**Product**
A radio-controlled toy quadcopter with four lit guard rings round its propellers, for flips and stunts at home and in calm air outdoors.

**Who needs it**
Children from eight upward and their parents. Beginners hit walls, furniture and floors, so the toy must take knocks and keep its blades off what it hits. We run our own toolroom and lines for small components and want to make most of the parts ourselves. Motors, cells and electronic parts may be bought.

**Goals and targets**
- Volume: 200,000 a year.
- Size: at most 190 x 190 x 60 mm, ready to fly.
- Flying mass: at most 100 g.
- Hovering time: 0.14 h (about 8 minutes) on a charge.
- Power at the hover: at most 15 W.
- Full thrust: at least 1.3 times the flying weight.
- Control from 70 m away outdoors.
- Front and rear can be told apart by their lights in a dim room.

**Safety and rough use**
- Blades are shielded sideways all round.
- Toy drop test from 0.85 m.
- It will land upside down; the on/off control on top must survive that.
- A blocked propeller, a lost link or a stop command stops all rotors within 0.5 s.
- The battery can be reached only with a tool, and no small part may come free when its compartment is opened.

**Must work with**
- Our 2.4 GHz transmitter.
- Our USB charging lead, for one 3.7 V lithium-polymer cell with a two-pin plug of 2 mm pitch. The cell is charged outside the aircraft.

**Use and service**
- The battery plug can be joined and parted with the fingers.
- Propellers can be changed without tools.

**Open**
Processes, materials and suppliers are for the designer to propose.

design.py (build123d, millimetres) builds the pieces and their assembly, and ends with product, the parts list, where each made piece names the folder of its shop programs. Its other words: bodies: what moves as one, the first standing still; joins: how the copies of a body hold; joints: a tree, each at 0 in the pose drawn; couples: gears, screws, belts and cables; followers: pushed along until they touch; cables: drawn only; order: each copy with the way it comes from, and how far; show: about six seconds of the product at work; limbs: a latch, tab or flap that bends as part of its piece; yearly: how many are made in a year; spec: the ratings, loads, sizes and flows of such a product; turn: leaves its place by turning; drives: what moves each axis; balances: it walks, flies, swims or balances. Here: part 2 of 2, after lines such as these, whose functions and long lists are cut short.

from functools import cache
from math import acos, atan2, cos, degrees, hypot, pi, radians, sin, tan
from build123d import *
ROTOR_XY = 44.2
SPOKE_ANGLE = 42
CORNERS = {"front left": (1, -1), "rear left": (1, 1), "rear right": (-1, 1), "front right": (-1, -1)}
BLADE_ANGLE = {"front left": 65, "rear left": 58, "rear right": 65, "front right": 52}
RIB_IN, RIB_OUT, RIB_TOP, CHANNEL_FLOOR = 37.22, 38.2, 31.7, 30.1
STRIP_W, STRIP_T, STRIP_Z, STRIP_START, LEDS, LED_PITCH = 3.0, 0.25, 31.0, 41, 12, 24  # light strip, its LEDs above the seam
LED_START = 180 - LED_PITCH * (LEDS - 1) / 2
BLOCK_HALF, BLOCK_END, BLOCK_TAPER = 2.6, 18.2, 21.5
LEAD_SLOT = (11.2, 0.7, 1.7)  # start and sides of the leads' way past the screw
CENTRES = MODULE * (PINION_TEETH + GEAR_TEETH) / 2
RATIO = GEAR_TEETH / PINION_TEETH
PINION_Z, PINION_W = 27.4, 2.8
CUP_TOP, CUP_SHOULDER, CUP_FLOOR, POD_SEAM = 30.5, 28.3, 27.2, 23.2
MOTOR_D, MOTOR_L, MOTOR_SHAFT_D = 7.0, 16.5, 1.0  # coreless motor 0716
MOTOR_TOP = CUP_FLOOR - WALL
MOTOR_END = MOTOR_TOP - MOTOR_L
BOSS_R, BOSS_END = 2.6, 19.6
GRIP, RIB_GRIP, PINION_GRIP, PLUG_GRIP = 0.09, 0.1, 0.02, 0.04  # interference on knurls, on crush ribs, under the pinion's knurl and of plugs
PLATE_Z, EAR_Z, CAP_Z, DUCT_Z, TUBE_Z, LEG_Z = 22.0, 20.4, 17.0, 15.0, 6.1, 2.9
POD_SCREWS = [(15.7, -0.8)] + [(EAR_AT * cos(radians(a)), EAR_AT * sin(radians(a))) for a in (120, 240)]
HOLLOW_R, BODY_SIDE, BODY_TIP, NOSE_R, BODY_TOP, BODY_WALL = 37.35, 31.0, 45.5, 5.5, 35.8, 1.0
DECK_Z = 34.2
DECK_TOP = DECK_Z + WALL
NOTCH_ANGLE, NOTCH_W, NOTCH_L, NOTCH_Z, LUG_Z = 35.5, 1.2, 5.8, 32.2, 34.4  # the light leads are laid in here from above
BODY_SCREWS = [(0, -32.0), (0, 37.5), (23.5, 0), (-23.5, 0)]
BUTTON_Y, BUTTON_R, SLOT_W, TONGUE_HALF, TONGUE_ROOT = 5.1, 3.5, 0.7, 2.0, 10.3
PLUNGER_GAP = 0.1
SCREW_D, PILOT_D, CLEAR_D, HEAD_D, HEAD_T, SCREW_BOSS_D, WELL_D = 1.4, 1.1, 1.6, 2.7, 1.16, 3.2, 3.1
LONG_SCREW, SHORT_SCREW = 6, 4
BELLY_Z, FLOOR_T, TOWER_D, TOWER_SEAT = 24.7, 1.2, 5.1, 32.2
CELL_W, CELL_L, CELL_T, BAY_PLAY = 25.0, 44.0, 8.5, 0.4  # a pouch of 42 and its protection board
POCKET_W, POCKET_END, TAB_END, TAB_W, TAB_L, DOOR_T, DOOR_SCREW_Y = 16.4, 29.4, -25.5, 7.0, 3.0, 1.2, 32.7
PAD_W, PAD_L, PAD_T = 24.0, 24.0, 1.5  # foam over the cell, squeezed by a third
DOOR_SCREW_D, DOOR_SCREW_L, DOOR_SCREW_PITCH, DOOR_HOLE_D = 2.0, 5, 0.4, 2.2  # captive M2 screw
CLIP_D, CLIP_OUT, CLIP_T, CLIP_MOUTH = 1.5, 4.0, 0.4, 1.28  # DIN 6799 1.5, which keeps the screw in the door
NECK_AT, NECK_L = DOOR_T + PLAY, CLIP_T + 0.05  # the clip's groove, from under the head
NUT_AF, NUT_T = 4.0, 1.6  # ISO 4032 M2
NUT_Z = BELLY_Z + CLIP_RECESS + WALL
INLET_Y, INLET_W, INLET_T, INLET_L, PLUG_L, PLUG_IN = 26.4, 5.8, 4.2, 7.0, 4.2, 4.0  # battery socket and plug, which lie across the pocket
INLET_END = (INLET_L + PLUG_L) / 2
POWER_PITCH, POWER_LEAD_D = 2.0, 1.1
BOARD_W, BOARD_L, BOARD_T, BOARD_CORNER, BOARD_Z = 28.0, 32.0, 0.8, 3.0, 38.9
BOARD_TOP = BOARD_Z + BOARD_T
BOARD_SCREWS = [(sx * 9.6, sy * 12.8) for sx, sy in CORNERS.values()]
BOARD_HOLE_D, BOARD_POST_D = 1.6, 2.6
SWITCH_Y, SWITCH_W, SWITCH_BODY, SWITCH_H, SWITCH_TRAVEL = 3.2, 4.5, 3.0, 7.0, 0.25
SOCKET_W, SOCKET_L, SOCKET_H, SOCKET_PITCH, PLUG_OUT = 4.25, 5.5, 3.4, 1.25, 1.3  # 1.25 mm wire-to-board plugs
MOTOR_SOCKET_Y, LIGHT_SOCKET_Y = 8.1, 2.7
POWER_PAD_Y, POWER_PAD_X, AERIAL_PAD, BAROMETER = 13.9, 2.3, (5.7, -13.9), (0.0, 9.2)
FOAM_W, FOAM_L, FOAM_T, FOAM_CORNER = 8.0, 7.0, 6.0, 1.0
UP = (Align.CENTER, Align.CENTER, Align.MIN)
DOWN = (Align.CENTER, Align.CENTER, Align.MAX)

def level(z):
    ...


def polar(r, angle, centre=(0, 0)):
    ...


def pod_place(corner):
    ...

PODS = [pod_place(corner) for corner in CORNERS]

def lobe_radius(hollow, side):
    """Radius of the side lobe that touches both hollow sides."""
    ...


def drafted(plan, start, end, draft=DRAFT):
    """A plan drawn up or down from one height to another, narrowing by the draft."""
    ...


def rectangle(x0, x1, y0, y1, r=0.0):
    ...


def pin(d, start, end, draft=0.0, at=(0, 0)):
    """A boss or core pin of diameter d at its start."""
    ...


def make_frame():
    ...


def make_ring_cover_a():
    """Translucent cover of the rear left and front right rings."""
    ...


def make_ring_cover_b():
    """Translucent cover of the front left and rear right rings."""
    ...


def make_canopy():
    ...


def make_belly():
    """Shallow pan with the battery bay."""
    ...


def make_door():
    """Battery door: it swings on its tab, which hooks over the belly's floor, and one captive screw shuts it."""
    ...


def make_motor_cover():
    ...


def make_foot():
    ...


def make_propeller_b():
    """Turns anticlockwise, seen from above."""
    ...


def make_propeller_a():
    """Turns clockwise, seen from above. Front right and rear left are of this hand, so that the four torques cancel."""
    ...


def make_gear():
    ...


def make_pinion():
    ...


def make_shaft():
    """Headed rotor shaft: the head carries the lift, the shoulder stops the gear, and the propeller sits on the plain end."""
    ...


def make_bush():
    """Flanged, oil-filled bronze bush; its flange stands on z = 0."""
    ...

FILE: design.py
def make_motor():
    with BuildPart() as can:
        with Locations((0, 0, MOTOR_END)):
            Cylinder(MOTOR_D / 2, MOTOR_L, align=UP)
        fillet(can.edges().sort_by(Axis.Z)[-1], 0.4)
        add(pin(2.6, MOTOR_TOP, MOTOR_TOP + 0.5))
        add(pin(MOTOR_SHAFT_D + 0.04, MOTOR_END + 2, MOTOR_TOP + 0.5), mode=Mode.SUBTRACT)
    return can.part


def make_motor_shaft():
    with BuildPart() as shaft:
        add(pin(MOTOR_SHAFT_D, MOTOR_END + 2.05, PINION_Z + PINION_W))
        chamfer(shaft.edges().sort_by(Axis.Z)[-1], 0.1)
        # straight knurl under the pinion
        with BuildSketch(level(PINION_Z + 0.4)), PolarLocations(MOTOR_SHAFT_D / 2 - 0.04, 10):
            RegularPolygon(0.04 + (GRIP - PINION_GRIP) / 2, 4)
        extrude(amount=PINION_W - 0.8)
    return shaft.part


def make_light_strip():
    """Flexible strip with its LEDs, bent round the ring's rib."""
    with BuildPart() as strip:
        with BuildSketch(Plane.XZ):
            add(rectangle(RIB_OUT + 0.02, RIB_OUT + STRIP_T, STRIP_Z, STRIP_Z + STRIP_W))
        revolve(axis=Axis.Z, revolution_arc=360 - 2 * STRIP_START)
        with Locations((0, 0, STRIP_Z + STRIP_W / 2)), PolarLocations(RIB_OUT + STRIP_T + 0.2, LEDS, LED_START - STRIP_START, LEDS * LED_PITCH):
            Box(0.5, 1.6, 0.8)
    return strip.part


def make_board():
    with BuildPart() as board:
        with BuildSketch() as plan:
            Rectangle(BOARD_W, BOARD_L)
            chamfer(plan.vertices(), BOARD_CORNER)
            with Locations(*BOARD_SCREWS):
                Circle(BOARD_HOLE_D / 2, mode=Mode.SUBTRACT)
        extrude(amount=BOARD_T)
    return board.part


def make_switch():
    with BuildPart() as switch:
        Box(SWITCH_W, SWITCH_W, SWITCH_BODY, align=UP)
        add(pin(2.56, SWITCH_BODY, 1.5 - SWITCH_TRAVEL), mode=Mode.SUBTRACT)
    return switch.part


def make_switch_stem():
    with BuildPart() as stem:
        add(pin(2.5, 1.5, SWITCH_H))
    return stem.part


def make_socket():
    """Right-angle socket that hangs under the board, its mouth toward +x, with a slot for the plug's key."""
    with BuildPart() as socket:
        Box(SOCKET_L, SOCKET_W, SOCKET_H, align=(Align.MAX, Align.CENTER, Align.MAX))
        with Locations((0, 0, -SOCKET_H / 2)):
            Box(3, SOCKET_W - 1, SOCKET_H - 1, align=(Align.MAX, Align.CENTER, Align.CENTER), mode=Mode.SUBTRACT)
            Box(3, 1.1, SOCKET_H / 2, align=(Align.MAX, Align.CENTER, Align.MAX), mode=Mode.SUBTRACT)
    return socket.part


def make_plug():
    with BuildPart() as plug:
        with Locations((0, 0, -SOCKET_H / 2)):
            Box(3, SOCKET_W - 1 + PLUG_GRIP, SOCKET_H - 1, align=(Align.MAX, Align.CENTER, Align.CENTER))
            Box(2.8, 1, SOCKET_H / 2 - 0.1, align=(Align.MAX, Align.CENTER, Align.MAX))
            Box(PLUG_OUT, SOCKET_W, SOCKET_H - 0.4, align=(Align.MIN, Align.CENTER, Align.CENTER))
    return plug.part


def power_key(grow):
    """Section of the battery plug: two cut corners key it."""
    x, y = INLET_W / 2 - 0.7 + grow, INLET_T / 2 - 0.7 + grow
    with BuildSketch() as plan:
        Polygon((-x, -y), (x, -y), (x, y - 0.8), (x - 0.8, y), (0.8 - x, y), (-x, y - 0.8), align=None)
    return plan.face()


def make_battery_socket():
    """Its mouth lies at z = 0 and faces down."""
    with BuildPart() as socket:
        Box(INLET_W, INLET_T, INLET_L, align=UP)
        add(drafted(power_key(0), 0, PLUG_IN, 0), mode=Mode.SUBTRACT)
    return socket.part


def make_battery_plug():
    with BuildPart() as plug:
        add(drafted(power_key(PLUG_GRIP / 2), 0, PLUG_IN, 0))
        add(drafted(power_key(0.7), -PLUG_L, 0, 0))
    return plug.part


def make_battery():
    with BuildPart() as cell:
        Box(CELL_W, CELL_L, CELL_T, align=UP)
        fillet(cell.edges().filter_by(Axis.Y), 2)
        fillet(cell.faces().filter_by(Axis.Y).edges(), 0.6)
    return cell.part


def make_foam():
    """Open-cell pad that keeps rotor wash and light off the barometer; two stripes of adhesive leave the port free."""
    with BuildPart() as foam:
        with BuildSketch():
            RectangleRounded(FOAM_W, FOAM_L, FOAM_CORNER)
        extrude(amount=FOAM_T)
    return foam.part


def make_pad():
    """Self-adhesive foam that holds the cell down on the door and leaves it room to swell."""
    with BuildPart() as pad:
        with BuildSketch():
            RectangleRounded(PAD_W, PAD_L, FOAM_CORNER)
        extrude(amount=PAD_T)
    return pad.part


def make_nut():
    """ISO 4032 M2."""
    with BuildPart() as nut:
        with BuildSketch():
            RegularPolygon(NUT_AF / 2, 6, major_radius=False)
            Circle(DOOR_SCREW_D / 2, mode=Mode.SUBTRACT)
        extrude(amount=NUT_T)
    return nut.part


def make_door_screw():
    """Captive M2 screw: an ISO 7045 pan head with a cross recess, and a groove for its clip between shank and thread."""
    r, neck, head, high, thread = DOOR_SCREW_D / 2, CLIP_D / 2, 2.0, 1.6, NECK_AT + NECK_L
    with BuildPart() as screw:
        with BuildSketch(Plane.XZ):
            Polygon((0, -DOOR_SCREW_L), (r - 0.25, -DOOR_SCREW_L), (r, 0.25 - DOOR_SCREW_L), (r, -thread), (neck, -thread), (neck, -NECK_AT), (r, -NECK_AT),
                    (r, 0), (head, 0), (head, 0.72), (head - 0.8, high), (0, high), align=None)
        revolve(axis=Axis.Z)
        with Locations((0, 0, high)), PolarLocations(0, 2, angular_range=180):
            Box(2.0, 0.5, 0.9, align=DOWN, mode=Mode.SUBTRACT)
    return screw.part


def make_clip():
    """DIN 6799 1.5."""
    with BuildPart() as clip:
        with BuildSketch():
            Circle(CLIP_OUT / 2)
            Circle(CLIP_D / 2, mode=Mode.SUBTRACT)
            add(rectangle(0, CLIP_OUT, -CLIP_MOUTH / 2, CLIP_MOUTH / 2), mode=Mode.SUBTRACT)
        extrude(amount=CLIP_T)
    return clip.part


def make_screw(length):
    """Pan-head screw for plastics, 1.4 mm, with a cross recess."""
    r, head = SCREW_D / 2, HEAD_D / 2
    with BuildPart() as screw:
        with BuildSketch(Plane.XZ):
            Polygon((0, -length), (0.15, -length), (r, 1.12 - length), (r, 0), (head, 0), (head, 0.67), (head - 0.4, HEAD_T), (0, HEAD_T), align=None)
        revolve(axis=Axis.Z)
        with Locations((0, 0, HEAD_T)), PolarLocations(0, 2, angular_range=180):
            Box(1.4, 0.35, 0.6, align=DOWN, mode=Mode.SUBTRACT)
    return screw.part


def rotor_place(corner):
    sx, sy = CORNERS[corner]
    return Location((sx * ROTOR_XY, sy * ROTOR_XY, 0), BLADE_ANGLE[corner])


def strip_place(corner):
    """Each strip leaves a gap at the body; its leads start from the end at the side lobe."""
    return pod_place(corner) * Rot(0, 0, STRIP_START)


def socket_places(y):
    return [Location((sx * BOARD_W / 2, sy * y, BOARD_Z), 90 - 90 * sx) for sx, sy in CORNERS.values()]


MOTORS = [place * Pos(CENTRES, 0) for place in PODS]
FLIP = Rot(180, 0, 0)
INLET = Location(Plane((INLET_L - INLET_END, INLET_Y, BELLY_Z + INLET_T / 2), x_dir=(0, -1, 0), z_dir=(-1, 0, 0)))

if __name__ == "__main__":
    motor_cover, foot, gear, pinion, shaft, bush = make_motor_cover(), make_foot(), make_gear(), make_pinion(), make_shaft(), make_bush()
    motor, motor_shaft, strip, socket, plug = make_motor(), make_motor_shaft(), make_light_strip(), make_socket(), make_plug()
    long_screw, short_screw = make_screw(LONG_SCREW), make_screw(SHORT_SCREW)
    assembly = Compound(children=[
        Location() * make_frame(),  # Frame-1
        Location() * make_canopy(),  # Canopy-1
        Location() * make_belly(),  # Belly-1
        Location() * make_door(),  # Battery door-1
        *[place * make_ring_cover_a() for place in PODS[1::2]],  # Ring cover A
        *[place * make_ring_cover_b() for place in PODS[::2]],  # Ring cover B
        *[place * motor_cover for place in PODS],  # Motor cover
        *[place * foot for place in MOTORS],  # Foot
        rotor_place("front left") * make_propeller_b(),  # Black propeller B-1
        rotor_place("rear left") * make_propeller_a(),  # Red propeller A-1
        rotor_place("rear right") * make_propeller_b(),  # Red propeller B-1
        rotor_place("front right") * make_propeller_a(),  # Black propeller A-1
        *[place * gear for place in PODS],  # Spur gear
        *[place * pinion for place in MOTORS],  # Pinion
        *[place * shaft for place in PODS],  # Rotor shaft
        *[place * end * bush for end in (Pos(0, 0, CUP_FLOOR), Pos(0, 0, BOSS_END) * FLIP) for place in PODS],  # Bush
        *[place * motor for place in MOTORS[1::2]],  # Motor A
        *[place * motor for place in MOTORS[::2]],  # Motor B
        *[place * motor_shaft for place in MOTORS[1::2]],  # Motor shaft A
        *[place * motor_shaft for place in MOTORS[::2]],  # Motor shaft B
        *[strip_place(corner) * strip for corner in ("front left", "front right")],  # Red light strip
        *[strip_place(corner) * strip for corner in ("rear left", "rear right")],  # Blue light strip
        Pos(0, 0, BOARD_Z) * make_board(),  # Flight board-1
        Pos(0, SWITCH_Y, BOARD_TOP) * make_switch(),  # Switch-1
        Pos(0, SWITCH_Y, BOARD_TOP) * make_switch_stem(),  # Switch stem-1
        Pos(*BAROMETER, BOARD_TOP) * make_foam(),  # Barometer foam-1
        *[place * socket for place in socket_places(MOTOR_SOCKET_Y) + socket_places(LIGHT_SOCKET_Y)],  # Socket
        *[place * plug for place in socket_places(MOTOR_SOCKET_Y) + socket_places(LIGHT_SOCKET_Y)],  # Plug
        INLET * make_battery_socket(),  # Battery socket-1
        INLET * make_battery_plug(),  # Battery plug-1
        Pos(0, 0, BELLY_Z) * make_battery(),  # Battery-1
        Pos(0, 0, DECK_Z - PAD_T) * make_pad(),  # Battery pad-1
        *[place * Pos(*at, EAR_Z) * FLIP * long_screw for place in PODS for at in POD_SCREWS],  # Pod screw
        *[Pos(*at, TOWER_SEAT) * FLIP * long_screw for at in BODY_SCREWS],  # Body screw
        *[Pos(*at, BOARD_TOP) * short_screw for at in BOARD_SCREWS],  # Board screw
        Pos(0, DOOR_SCREW_Y, NUT_Z) * make_nut(),  # Door nut-1
        Pos(0, DOOR_SCREW_Y, BELLY_Z - DOOR_T) * FLIP * make_door_screw(),  # Door screw-1
        Pos(0, DOOR_SCREW_Y, BELLY_Z - DOOR_T + NECK_AT + (NECK_L - CLIP_T) / 2) * make_clip(),  # Door clip-1
    ])


def lead(d, finish, corners, bend=3.4):
    """A wire along straight runs, bent round each corner at so many times its diameter."""
    corners = [Vector(c) for c in corners]
    ways = [(b - a).normalized() for a, b in zip(corners, corners[1:])]
    points = [(corners[0], ways[0])]
    for corner, before, after in zip(corners[1:], ways, ways[1:]):
        back = max(bend * d * tan(radians(before.get_angle(after)) / 2), 0.6)
        points += [(corner - before * back, before), (corner + after * back, after)]
    points.append((corners[-1], ways[-1]))
    points = [p for p, following in zip(points, points[1:]) if (following[0] - p[0]).length > 0.3] + points[-1:]
    return {"d": d, "finish": finish, "through": [["frame", [round(v, 2) for v in p], [round(v, 3) for v in way]] for p, way in points]}


def into_plug(x, y):
    """The last run to a plug's pin, from x."""
    return [(x, y, BOARD_Z - SOCKET_H / 2), (BOARD_W / 2 + PLUG_OUT, y, BOARD_Z - SOCKET_H / 2)]


def poles(corner, plus, minus):
    """Each lead's colour and its side of the socket. The sockets are turned, not mirrored, so pin 1, the plus, lies further from the board's middle only on one diagonal."""
    sx, sy = CORNERS[corner]
    return (sx * sy, f"{plus} plastic"), (-sx * sy, f"{minus} plastic")


def motor_leads(corner):
    """Out of the motor's end, up the duct, past the screw, along the inner spoke and into the body."""
    sx, sy = CORNERS[corner]
    leads = []
    for s, colour in poles(corner, *(("white", "black") if sx == sy else ("red", "blue"))):
        side, turn, slot, over = 0.45 * s, MOTOR_END - 2.2, sum(LEAD_SLOT[1:]) / 2, 0.32 * s
        in_pod = [(6.4, side, MOTOR_END), (6.4, side, turn), (10.8, side, turn), (10.8, side, 15), (11.85 - over, slot - 0.05, 20.5), (11.85 - over, slot - 0.05, 25.1 + over),
                  (BLOCK_END - 0.4, slot - 0.05, 25.1 + over), (BLOCK_TAPER + 0.5, 0, 26.7 + over), (40.8, 0, 29.7 + over)]
        y, z = MOTOR_SOCKET_Y + s * SOCKET_PITCH / 2, 29.7 + over
        in_body = [(17.9, 12.6, z), (17.9, y, z), *into_plug(17.9, y)]
        leads.append(lead(0.6, colour, [(pod_place(corner) * Pos(p)).position for p in in_pod] + [(sx * x, sy * y, z) for x, y, z in in_body]))
    return leads


def light_leads(corner):
    """From the strip's end up through the slot in the body's wall, and over the deck."""
    sx, sy = CORNERS[corner]
    leads, lobe = [], lobe_radius(HOLLOW_R, BODY_SIDE)
    for s, colour in poles(corner, "red", "black"):
        z, start = NOTCH_Z + 0.6 + 0.28 * s, 180 + SPOKE_ANGLE + STRIP_START
        in_ring = [(*polar(r, start + turn, (ROTOR_XY, ROTOR_XY)), z) for r, turn in ((RIB_OUT + 0.5, 1), (38.9, -8))]
        in_slot = [(*polar(lobe + out, NOTCH_ANGLE, (BODY_SIDE - lobe, 0)), z + up) for out, up in ((0.15, 0), (-2, 0), (0.9 - NOTCH_L, 3.1))]
        leads.append(lead(0.5, colour, [(sx * x, sy * y, z) for x, y, z in in_ring + in_slot + into_plug(18.7, LIGHT_SOCKET_Y + s * SOCKET_PITCH / 2)]))
    return leads


def power_leads():
    """The cell's leads fold over its plug. The socket's leads fold over it and arch under the canopy, 34 free of their comb, so that the pair lifts 25 out of the belly."""
    leads, bend = [], 3.05
    low, high, deck, arch = BELLY_Z + INLET_T / 2, DECK_Z - 0.7, DECK_TOP + 0.6, DECK_TOP + 7.4
    for s, colour in zip((1, -1), ("red plastic", "black plastic")):
        y, x, turn = INLET_Y + s * POWER_PITCH / 2, s * POWER_PAD_X, INLET_END + bend * POWER_LEAD_D
        fold = lambda side: [(side * INLET_END, y, low), (side * turn, y, low), (side * turn, y, high)]
        leads.append(lead(POWER_LEAD_D, colour, fold(1) + [(4.5, y, high), (-0.5, y, 31.6 - 0.3 * s), (-5.2 - 0.8 * s, CELL_L / 2, 30.6 - 0.5 * s)], bend))
        over_deck = [(x, 29.2, arch), (x, 22.3, arch), (x, 22.3, deck), (x, POWER_PAD_Y + 0.4, deck), (x, POWER_PAD_Y, BOARD_Z)]
        leads.append(lead(POWER_LEAD_D, colour, fold(-1) + [(-2.8 - 0.6 * s, y, high)] + over_deck, bend))
    return leads


def copies(name, count, first=1):
    return [f"{name}-{k}" for k in range(first, first + count)]


def moulded(folder, material, finish):
    return {"folder": folder, "material": material, "finish": finish}


WHITE, RED, BLACK = "#f2f2f2 plastic", "#f0302c plastic", "#303030 plastic"
MOTOR = "coreless brushed motor 0716, 3.7 V, 2 A, 19,000 rpm/V, 0.5 ohm, knurled 1 mm shaft"
# A motor's direction is seen from its shaft end, with red or white on the plus; the spur stage turns its propeller the other way.
MOTOR_A, MOTOR_B = f"{MOTOR}, anticlockwise, black and white leads", f"{MOTOR}, clockwise, red and blue leads"
HANDS = ["B-1", "A-1", "B-2", "A-2"]
CANS, MOTOR_SHAFTS = [f"Motor {hand}" for hand in HANDS], [f"Motor shaft {hand}" for hand in HANDS]
SWITCH = "tactile switch 4.5 x 4.5 x 7, 2.5 N, 12 V 50 mA"
PROPELLERS = ["Black propeller B-1", "Red propeller A-1", "Red propeller B-1", "Black propeller A-1"]
STRIPS = copies("Red light strip", 2) + copies("Blue light strip", 2)
RING_COVERS = copies("Ring cover A", 2) + copies("Ring cover B", 2)
ROTORS = [(k, corner, ROTOR_XY * sx, ROTOR_XY * sy, -sx * sy) for k, (corner, (sx, sy)) in enumerate(CORNERS.items(), 1)]
ABOVE, BELOW = [0, 0, 1], [0, 0, -1]
DOOR_SWING = 60
TONGUE_SWING = degrees((SWITCH_TRAVEL + PLUNGER_GAP) / (TONGUE_ROOT - SWITCH_Y))


def spin(turns):
    return {f"{corner} rotor": 360 * turns for corner in CORNERS}


product = {
    "name": "Stunt quadcopter with lit guard rings",
    "yearly": 200000,
    "pieces": {
        "Frame": moulded("frame", "PA12", WHITE),
        "Canopy": moulded("canopy", "ABS", WHITE),
        "Belly": moulded("belly", "ABS", WHITE),
        "Battery door": moulded("door", "ABS", WHITE),
        "Ring cover A": moulded("ring_cover_a", "PP", WHITE),
        "Ring cover B": moulded("ring_cover_b", "PP", WHITE),
        "Motor cover": moulded("motor_cover", "ABS", WHITE),
        "Foot": moulded("foot", "silicone", "black rubber"),
        "Black propeller A": moulded("propeller_a", "PP", BLACK),
        "Red propeller A": moulded("propeller_a", "PP", RED),
        "Black propeller B": moulded("propeller_b", "PP", BLACK),
        "Red propeller B": moulded("propeller_b", "PP", RED),
        "Spur gear": moulded("gear", "acetal (POM)", "black plastic"),
        "Pinion": moulded("pinion", "PA6", BLACK),
        "Rotor shaft": {"folder": "shaft", "material": "stainless steel 304", "finish": "stainless steel"},
        "Flight board": {"folder": "board", "material": "FR4", "finish": "green plastic"},
        "Battery pad": {"folder": "pad", "material": "foam", "finish": "black rubber"},
        "Barometer foam": {"folder": "foam", "material": "foam", "finish": "black rubber"},
        "Bush": {"bought": "oil-filled sintered bronze flanged bush 1.5 x 3 x 2.5", "material": "sintered bronze", "finish": "bronze", "grams": 0.1},
        "Motor A": {"bought": MOTOR_A, "material": "steel", "finish": "nickel", "grams": 3.0},
        "Motor B": {"bought": MOTOR_B, "material": "steel", "finish": "nickel", "grams": 3.0},
        "Motor shaft A": {"bought": MOTOR_A, "material": "steel", "finish": "steel", "grams": 0.12},
        "Motor shaft B": {"bought": MOTOR_B, "material": "steel", "finish": "steel", "grams": 0.12},
        "Red light strip": {"bought": "flexible LED strip 3 mm, 12 red LEDs with resistors, 3.7 V 60 mA, self-adhesive", "finish": "#ffd0c8 plastic", "grams": 0.45},
        "Blue light strip": {"bought": "flexible LED strip 3 mm, 12 blue LEDs with resistors, 3.7 V 60 mA, self-adhesive", "finish": "#c8e4ff plastic", "grams": 0.45},
        "Switch": {"bought": SWITCH, "finish": "black plastic", "grams": 0.12},
        "Switch stem": {"bought": SWITCH, "finish": "black plastic", "grams": 0.03},
        "Socket": {"bought": "keyed two-pin right-angle board socket, 1.25 mm pitch, 2 A", "material": "PA6", "finish": "#efe8d4 plastic", "grams": 0.07},
        "Plug": {"bought": "keyed two-pin crimp plug, 1.25 mm pitch, 2 A", "material": "PA6", "finish": "#efe8d4 plastic", "grams": 0.04},
        "Battery socket": {"bought": "keyed two-pin socket on leads, 2.0 mm pitch, 9 A", "material": "PA6", "finish": "white plastic", "grams": 0.3},
        "Battery plug": {"bought": "keyed two-pin battery plug, 2.0 mm pitch, 9 A", "material": "PA6", "finish": "white plastic", "grams": 0.2},
        "Battery": {"bought": "lithium-polymer battery 852542, 3.7 V 650 mAh 25C, with protection circuit and PTC thermistor fuse, pack 44 x 25 x 8.5", "finish": "aluminium", "grams": 17},
        "Pod screw": {"bought": f"TAPPING {SCREW_D}x{LONG_SCREW}"},
        "Body screw": {"bought": f"TAPPING {SCREW_D}x{LONG_SCREW}"},
        "Board screw": {"bought": f"TAPPING {SCREW_D}x{SHORT_SCREW}"},
        "Door nut": {"bought": f"ISO4032 M{DOOR_SCREW_D:g}"},
        "Door screw": {"bought": f"captive pan-head screw M{DOOR_SCREW_D:g}x{DOOR_SCREW_L}, grooved for a DIN 6799 {CLIP_D} clip", "material": "steel", "finish": "zinc steel", "grams": 0.2,
                       "threads": [{"male": True, "d": DOOR_SCREW_D, "pitch": DOOR_SCREW_PITCH, "from": [0, 0, -NECK_AT - NECK_L], "to": [0, 0, -DOOR_SCREW_L]}]},
        "Door clip": {"bought": f"DIN6799 {CLIP_D}"},
    },
    "bodies": {
        "frame": ["Frame-1"],
        **{f"{corner} rotor": [PROPELLERS[k - 1], f"Spur gear-{k}", f"Rotor shaft-{k}"] for k, corner, *_ in ROTORS},
        **{f"{corner} motor": [MOTOR_SHAFTS[k - 1], f"Pinion-{k}"] for k, corner, *_ in ROTORS},
        "switch stem": ["Switch stem-1"],
    },
    "joins": [
        *[[bush, "Frame-1", "press"] for bush in copies("Bush", 8)],
        *[[motor, "Frame-1", "press"] for motor in CANS],
        *[[f"Pinion-{k}", MOTOR_SHAFTS[k - 1], "press"] for k, *_ in ROTORS],
        *[[f"Spur gear-{k}", f"Rotor shaft-{k}", "press"] for k, *_ in ROTORS],
        *[[PROPELLERS[k - 1], f"Rotor shaft-{k}", "press"] for k, *_ in ROTORS],
        *[[f"Foot-{k}", f"Motor cover-{k}", "snap"] for k, *_ in ROTORS],
        *[[strip, "Frame-1", "glue"] for strip in STRIPS],
        *[[cover, "Frame-1", "snap"] for cover in RING_COVERS],
        *[[part, "Flight board-1", "solder"] for part in ["Switch-1", *copies("Socket", 8)]],
        *[[f"Plug-{k}", f"Socket-{k}", "press"] for k in range(1, 9)],
        ["Battery plug-1", "Battery socket-1", "press"],
        ["Barometer foam-1", "Flight board-1", "glue"],
        ["Battery pad-1", "Frame-1", "glue"],
        ["Battery socket-1", "Battery door-1", "rests"],
    ],
    "joints": [
        *[{"name": f"{corner} rotor", "type": "hinge", "on": "frame", "moves": f"{corner} rotor", "at": [x, y, CUP_FLOOR], "axis": [0, 0, way]} for k, corner, x, y, way in ROTORS],
        *[{"name": f"{corner} motor", "type": "hinge", "on": "frame", "moves": f"{corner} motor", "at": list((MOTORS[k - 1] * Pos(0, 0, MOTOR_TOP)).position), "axis": [0, 0, way]} for k, corner, x, y, way in ROTORS],
        {"name": "switch", "type": "slide", "on": "frame", "moves": "switch stem", "at": [0, SWITCH_Y, BOARD_TOP + SWITCH_BODY], "axis": BELOW, "range": [0, SWITCH_TRAVEL]},
    ],
    "limbs": [{"name": "button", "of": "Canopy-1", "box": [[-BUTTON_R - 0.02, BUTTON_Y - BUTTON_R - 0.02, BOARD_TOP + SWITCH_H - 1], [BUTTON_R + 0.02, TONGUE_ROOT - 0.1, BODY_TOP + 16]],
               "at": [0, TONGUE_ROOT, BODY_TOP + 13.2], "axis": [1, 0, 0], "range": [0, TONGUE_SWING]}],
    "followers": [{"joint": "switch", "between": ["Switch stem-1", "button"], "toward": -1}],
    "couples": [{"follows": f"{corner} motor", "drive": f"{corner} rotor", "ratio": -RATIO, "between": [f"Pinion-{k}", f"Spur gear-{k}"]} for k, corner, *_ in ROTORS],

    # A motor gives 0.5 mN m an ampere above its 0.12 A of no load, and the spur stage passes 90 % of it. Cell, plug and leads have 0.075 ohm, each branch 0.05.
    # Full throttle on 3.7 V: 2.04 V back-EMF + 1.94 A x (0.55 + 4 x 0.075) ohm; 12,500 rpm, 2.5 mN m and 0.31 N a rotor, 1.5 times the weight in all.
    # Hovering: 10,000 rpm, 1.6 mN m and 1.3 A; a motor loses 1 W and runs about 30 K warm. It bears 1.5 A, the rated torque, for good.
    "drives": [{"joint": f"{corner} rotor", "by": [CANS[k - 1], MOTOR_SHAFTS[k - 1]], "rated": 0.0019, "peak": 0.0025, "speed": 12500 * 6} for k, corner, *_ in ROTORS],
    "balances": True,
    # Rails: VBAT, 3.7 V from the protected cell, 3.9 A hovering and 8 A at full throttle, on thin-walled 22 AWG leads through the 9 A battery plug to J1;
    #   +3V0 from regulator U5, 40 mA, for controller U1, radio U2, inertial sensor U3 and barometer U4, all on the flight board.
    # Motors 1 to 4: 2 A at most, from VBAT by MOSFETs Q1 to Q4 (5 A) with freewheel diodes D1 to D4, sockets J2 to J5, two 28 AWG leads each in the inner spokes.
    #   U1 reads each motor's current on its own 20 milliohm shunt (R13 to R16) and holds it to 2 A. A motor that draws that much at under half throttle
    #   for 0.2 s has no back-EMF, so it is blocked, and U1 stops all four. The cell's own circuit cuts a short.
    # Light strips: 60 mA each, from VBAT by Q5 (front) and Q6 (rear), sockets J6 to J9, two leads each. The aerial is a quarter-wave wire on J10.
    # Stop: the button (SW1), the transmitter's stop command and 0.2 s without its signal make U1 drop all gates, and resistors hold them low. There are no encoders.
    #   U1 then shorts each motor by a brake MOSFET across it (Q7 to Q10, 5 A), pulsed at first to hold 2 A, which the shunts show between pulses.
    # The button lies outside the motor current: it wakes U1 or puts it to sleep, and only the battery plug parts the supply. The aerial's end is free.
    "cables": [
        *[wire for corner in CORNERS for wire in motor_leads(corner) + light_leads(corner)],
        *power_leads(),
        lead(0.5, "grey plastic", [(*AERIAL_PAD, BOARD_Z), (*AERIAL_PAD, DECK_TOP + 1), (3.4, -31, DECK_TOP + 1), (1.5, -41, DECK_TOP + 0.5)]),
    ],
    "order": [
        {"put": ["Frame-1"]},
        {"put": copies("Bush", 4), "from": ABOVE, "travel": 12},
        {"put": copies("Bush", 4, 5), "from": BELOW, "travel": 8},
        {"put": copies("Rotor shaft", 4), "from": BELOW, "travel": 22},
        {"put": copies("Spur gear", 4), "from": ABOVE, "travel": 12},  # pressed to the shoulder, with the shaft's head on an anvil
        # each pinion slides into mesh by hand, while its rotor is free to turn
        *[step for k, corner, *_ in ROTORS for step in (
            {"group": f"{corner} drive", "steps": [{"put": [CANS[k - 1], MOTOR_SHAFTS[k - 1]]}, {"put": [f"Pinion-{k}"], "from": ABOVE, "travel": 6}]},
            {"put": [f"@{corner} drive"], "from": BELOW, "travel": 16})],
        {"put": copies("Motor cover", 4), "from": BELOW, "travel": 18},
        {"put": copies("Pod screw", 12), "from": BELOW, "travel": 22},
        {"put": copies("Foot", 4), "from": BELOW, "travel": 6},
        {"put": STRIPS, "from": ABOVE, "travel": 10},  # each comes flat and is stuck on round its rib
        {"put": RING_COVERS, "from": ABOVE, "travel": 14},
        {"group": "board", "steps": [
            {"put": ["Flight board-1"]},
            {"put": ["Switch-1", "Switch stem-1"], "from": ABOVE, "travel": 5},
            {"put": copies("Socket", 8), "from": BELOW, "travel": 5},
            {"put": ["Barometer foam-1"], "from": ABOVE, "travel": 8}]},
        {"put": ["@board"], "from": ABOVE, "travel": 12},
        {"put": copies("Board screw", 4), "from": ABOVE, "travel": 12},
        *[{"put": [f"Plug-{k}" for k in plugs], "path": [[4 * s, 0, 0], [0, 0, 12]]} for s, plugs in ((1, (1, 2, 5, 6)), (-1, (3, 4, 7, 8)))],
        {"put": ["Canopy-1"], "from": ABOVE, "travel": 20},
        {"put": ["Battery pad-1"], "from": BELOW, "travel": 12},
        {"group": "belly", "steps": [{"put": ["Belly-1"]}, {"put": ["Door nut-1"], "from": ABOVE, "travel": 10}]},
        {"put": ["@belly"], "from": BELOW, "travel": 36},
        {"put": copies("Body screw", 4), "from": BELOW, "travel": 16},
        {"put": PROPELLERS, "from": ABOVE, "travel": 12},
        {"put": ["Battery-1"], "from": BELOW, "travel": 14},
        # The socket came down through the deck with the board, on its leads; it is plugged outside the belly and laid into the pocket
        {"group": "supply", "steps": [{"put": ["Battery socket-1"]}, {"put": ["Battery plug-1"], "from": [1, 0, 0], "travel": 8}]},
        {"put": ["@supply"], "from": BELOW, "travel": 25},
        {"group": "door", "steps": [{"put": ["Battery door-1"]}, {"put": ["Door screw-1"], "from": BELOW, "travel": 8}, {"put": ["Door clip-1"], "from": [-1, 0, 0], "travel": 6}]},
        # the screw draws the door through the last 2 mm of its swing
        {"put": ["@door"], "turn": {"at": [0, TAB_END, BELLY_Z], "axis": [-1, 0, 0], "angle": DOOR_SWING}, "path": [[0, *polar(8, -DOOR_SWING)]]},
    ],
    "show": [
        {"move": {"button": TONGUE_SWING}, "seconds": 0.4},
        {"move": {"button": 0}, "light": True, "seconds": 0.4},
        {"move": spin(1), "seconds": 1.2},
        {"move": spin(9), "seconds": 4, "steady": True},
    ],
    "spec": {"size": [170, 170, 50], "grams": 74, "volts": 3.7, "watts": 15, "run_hours": 0.14},
}
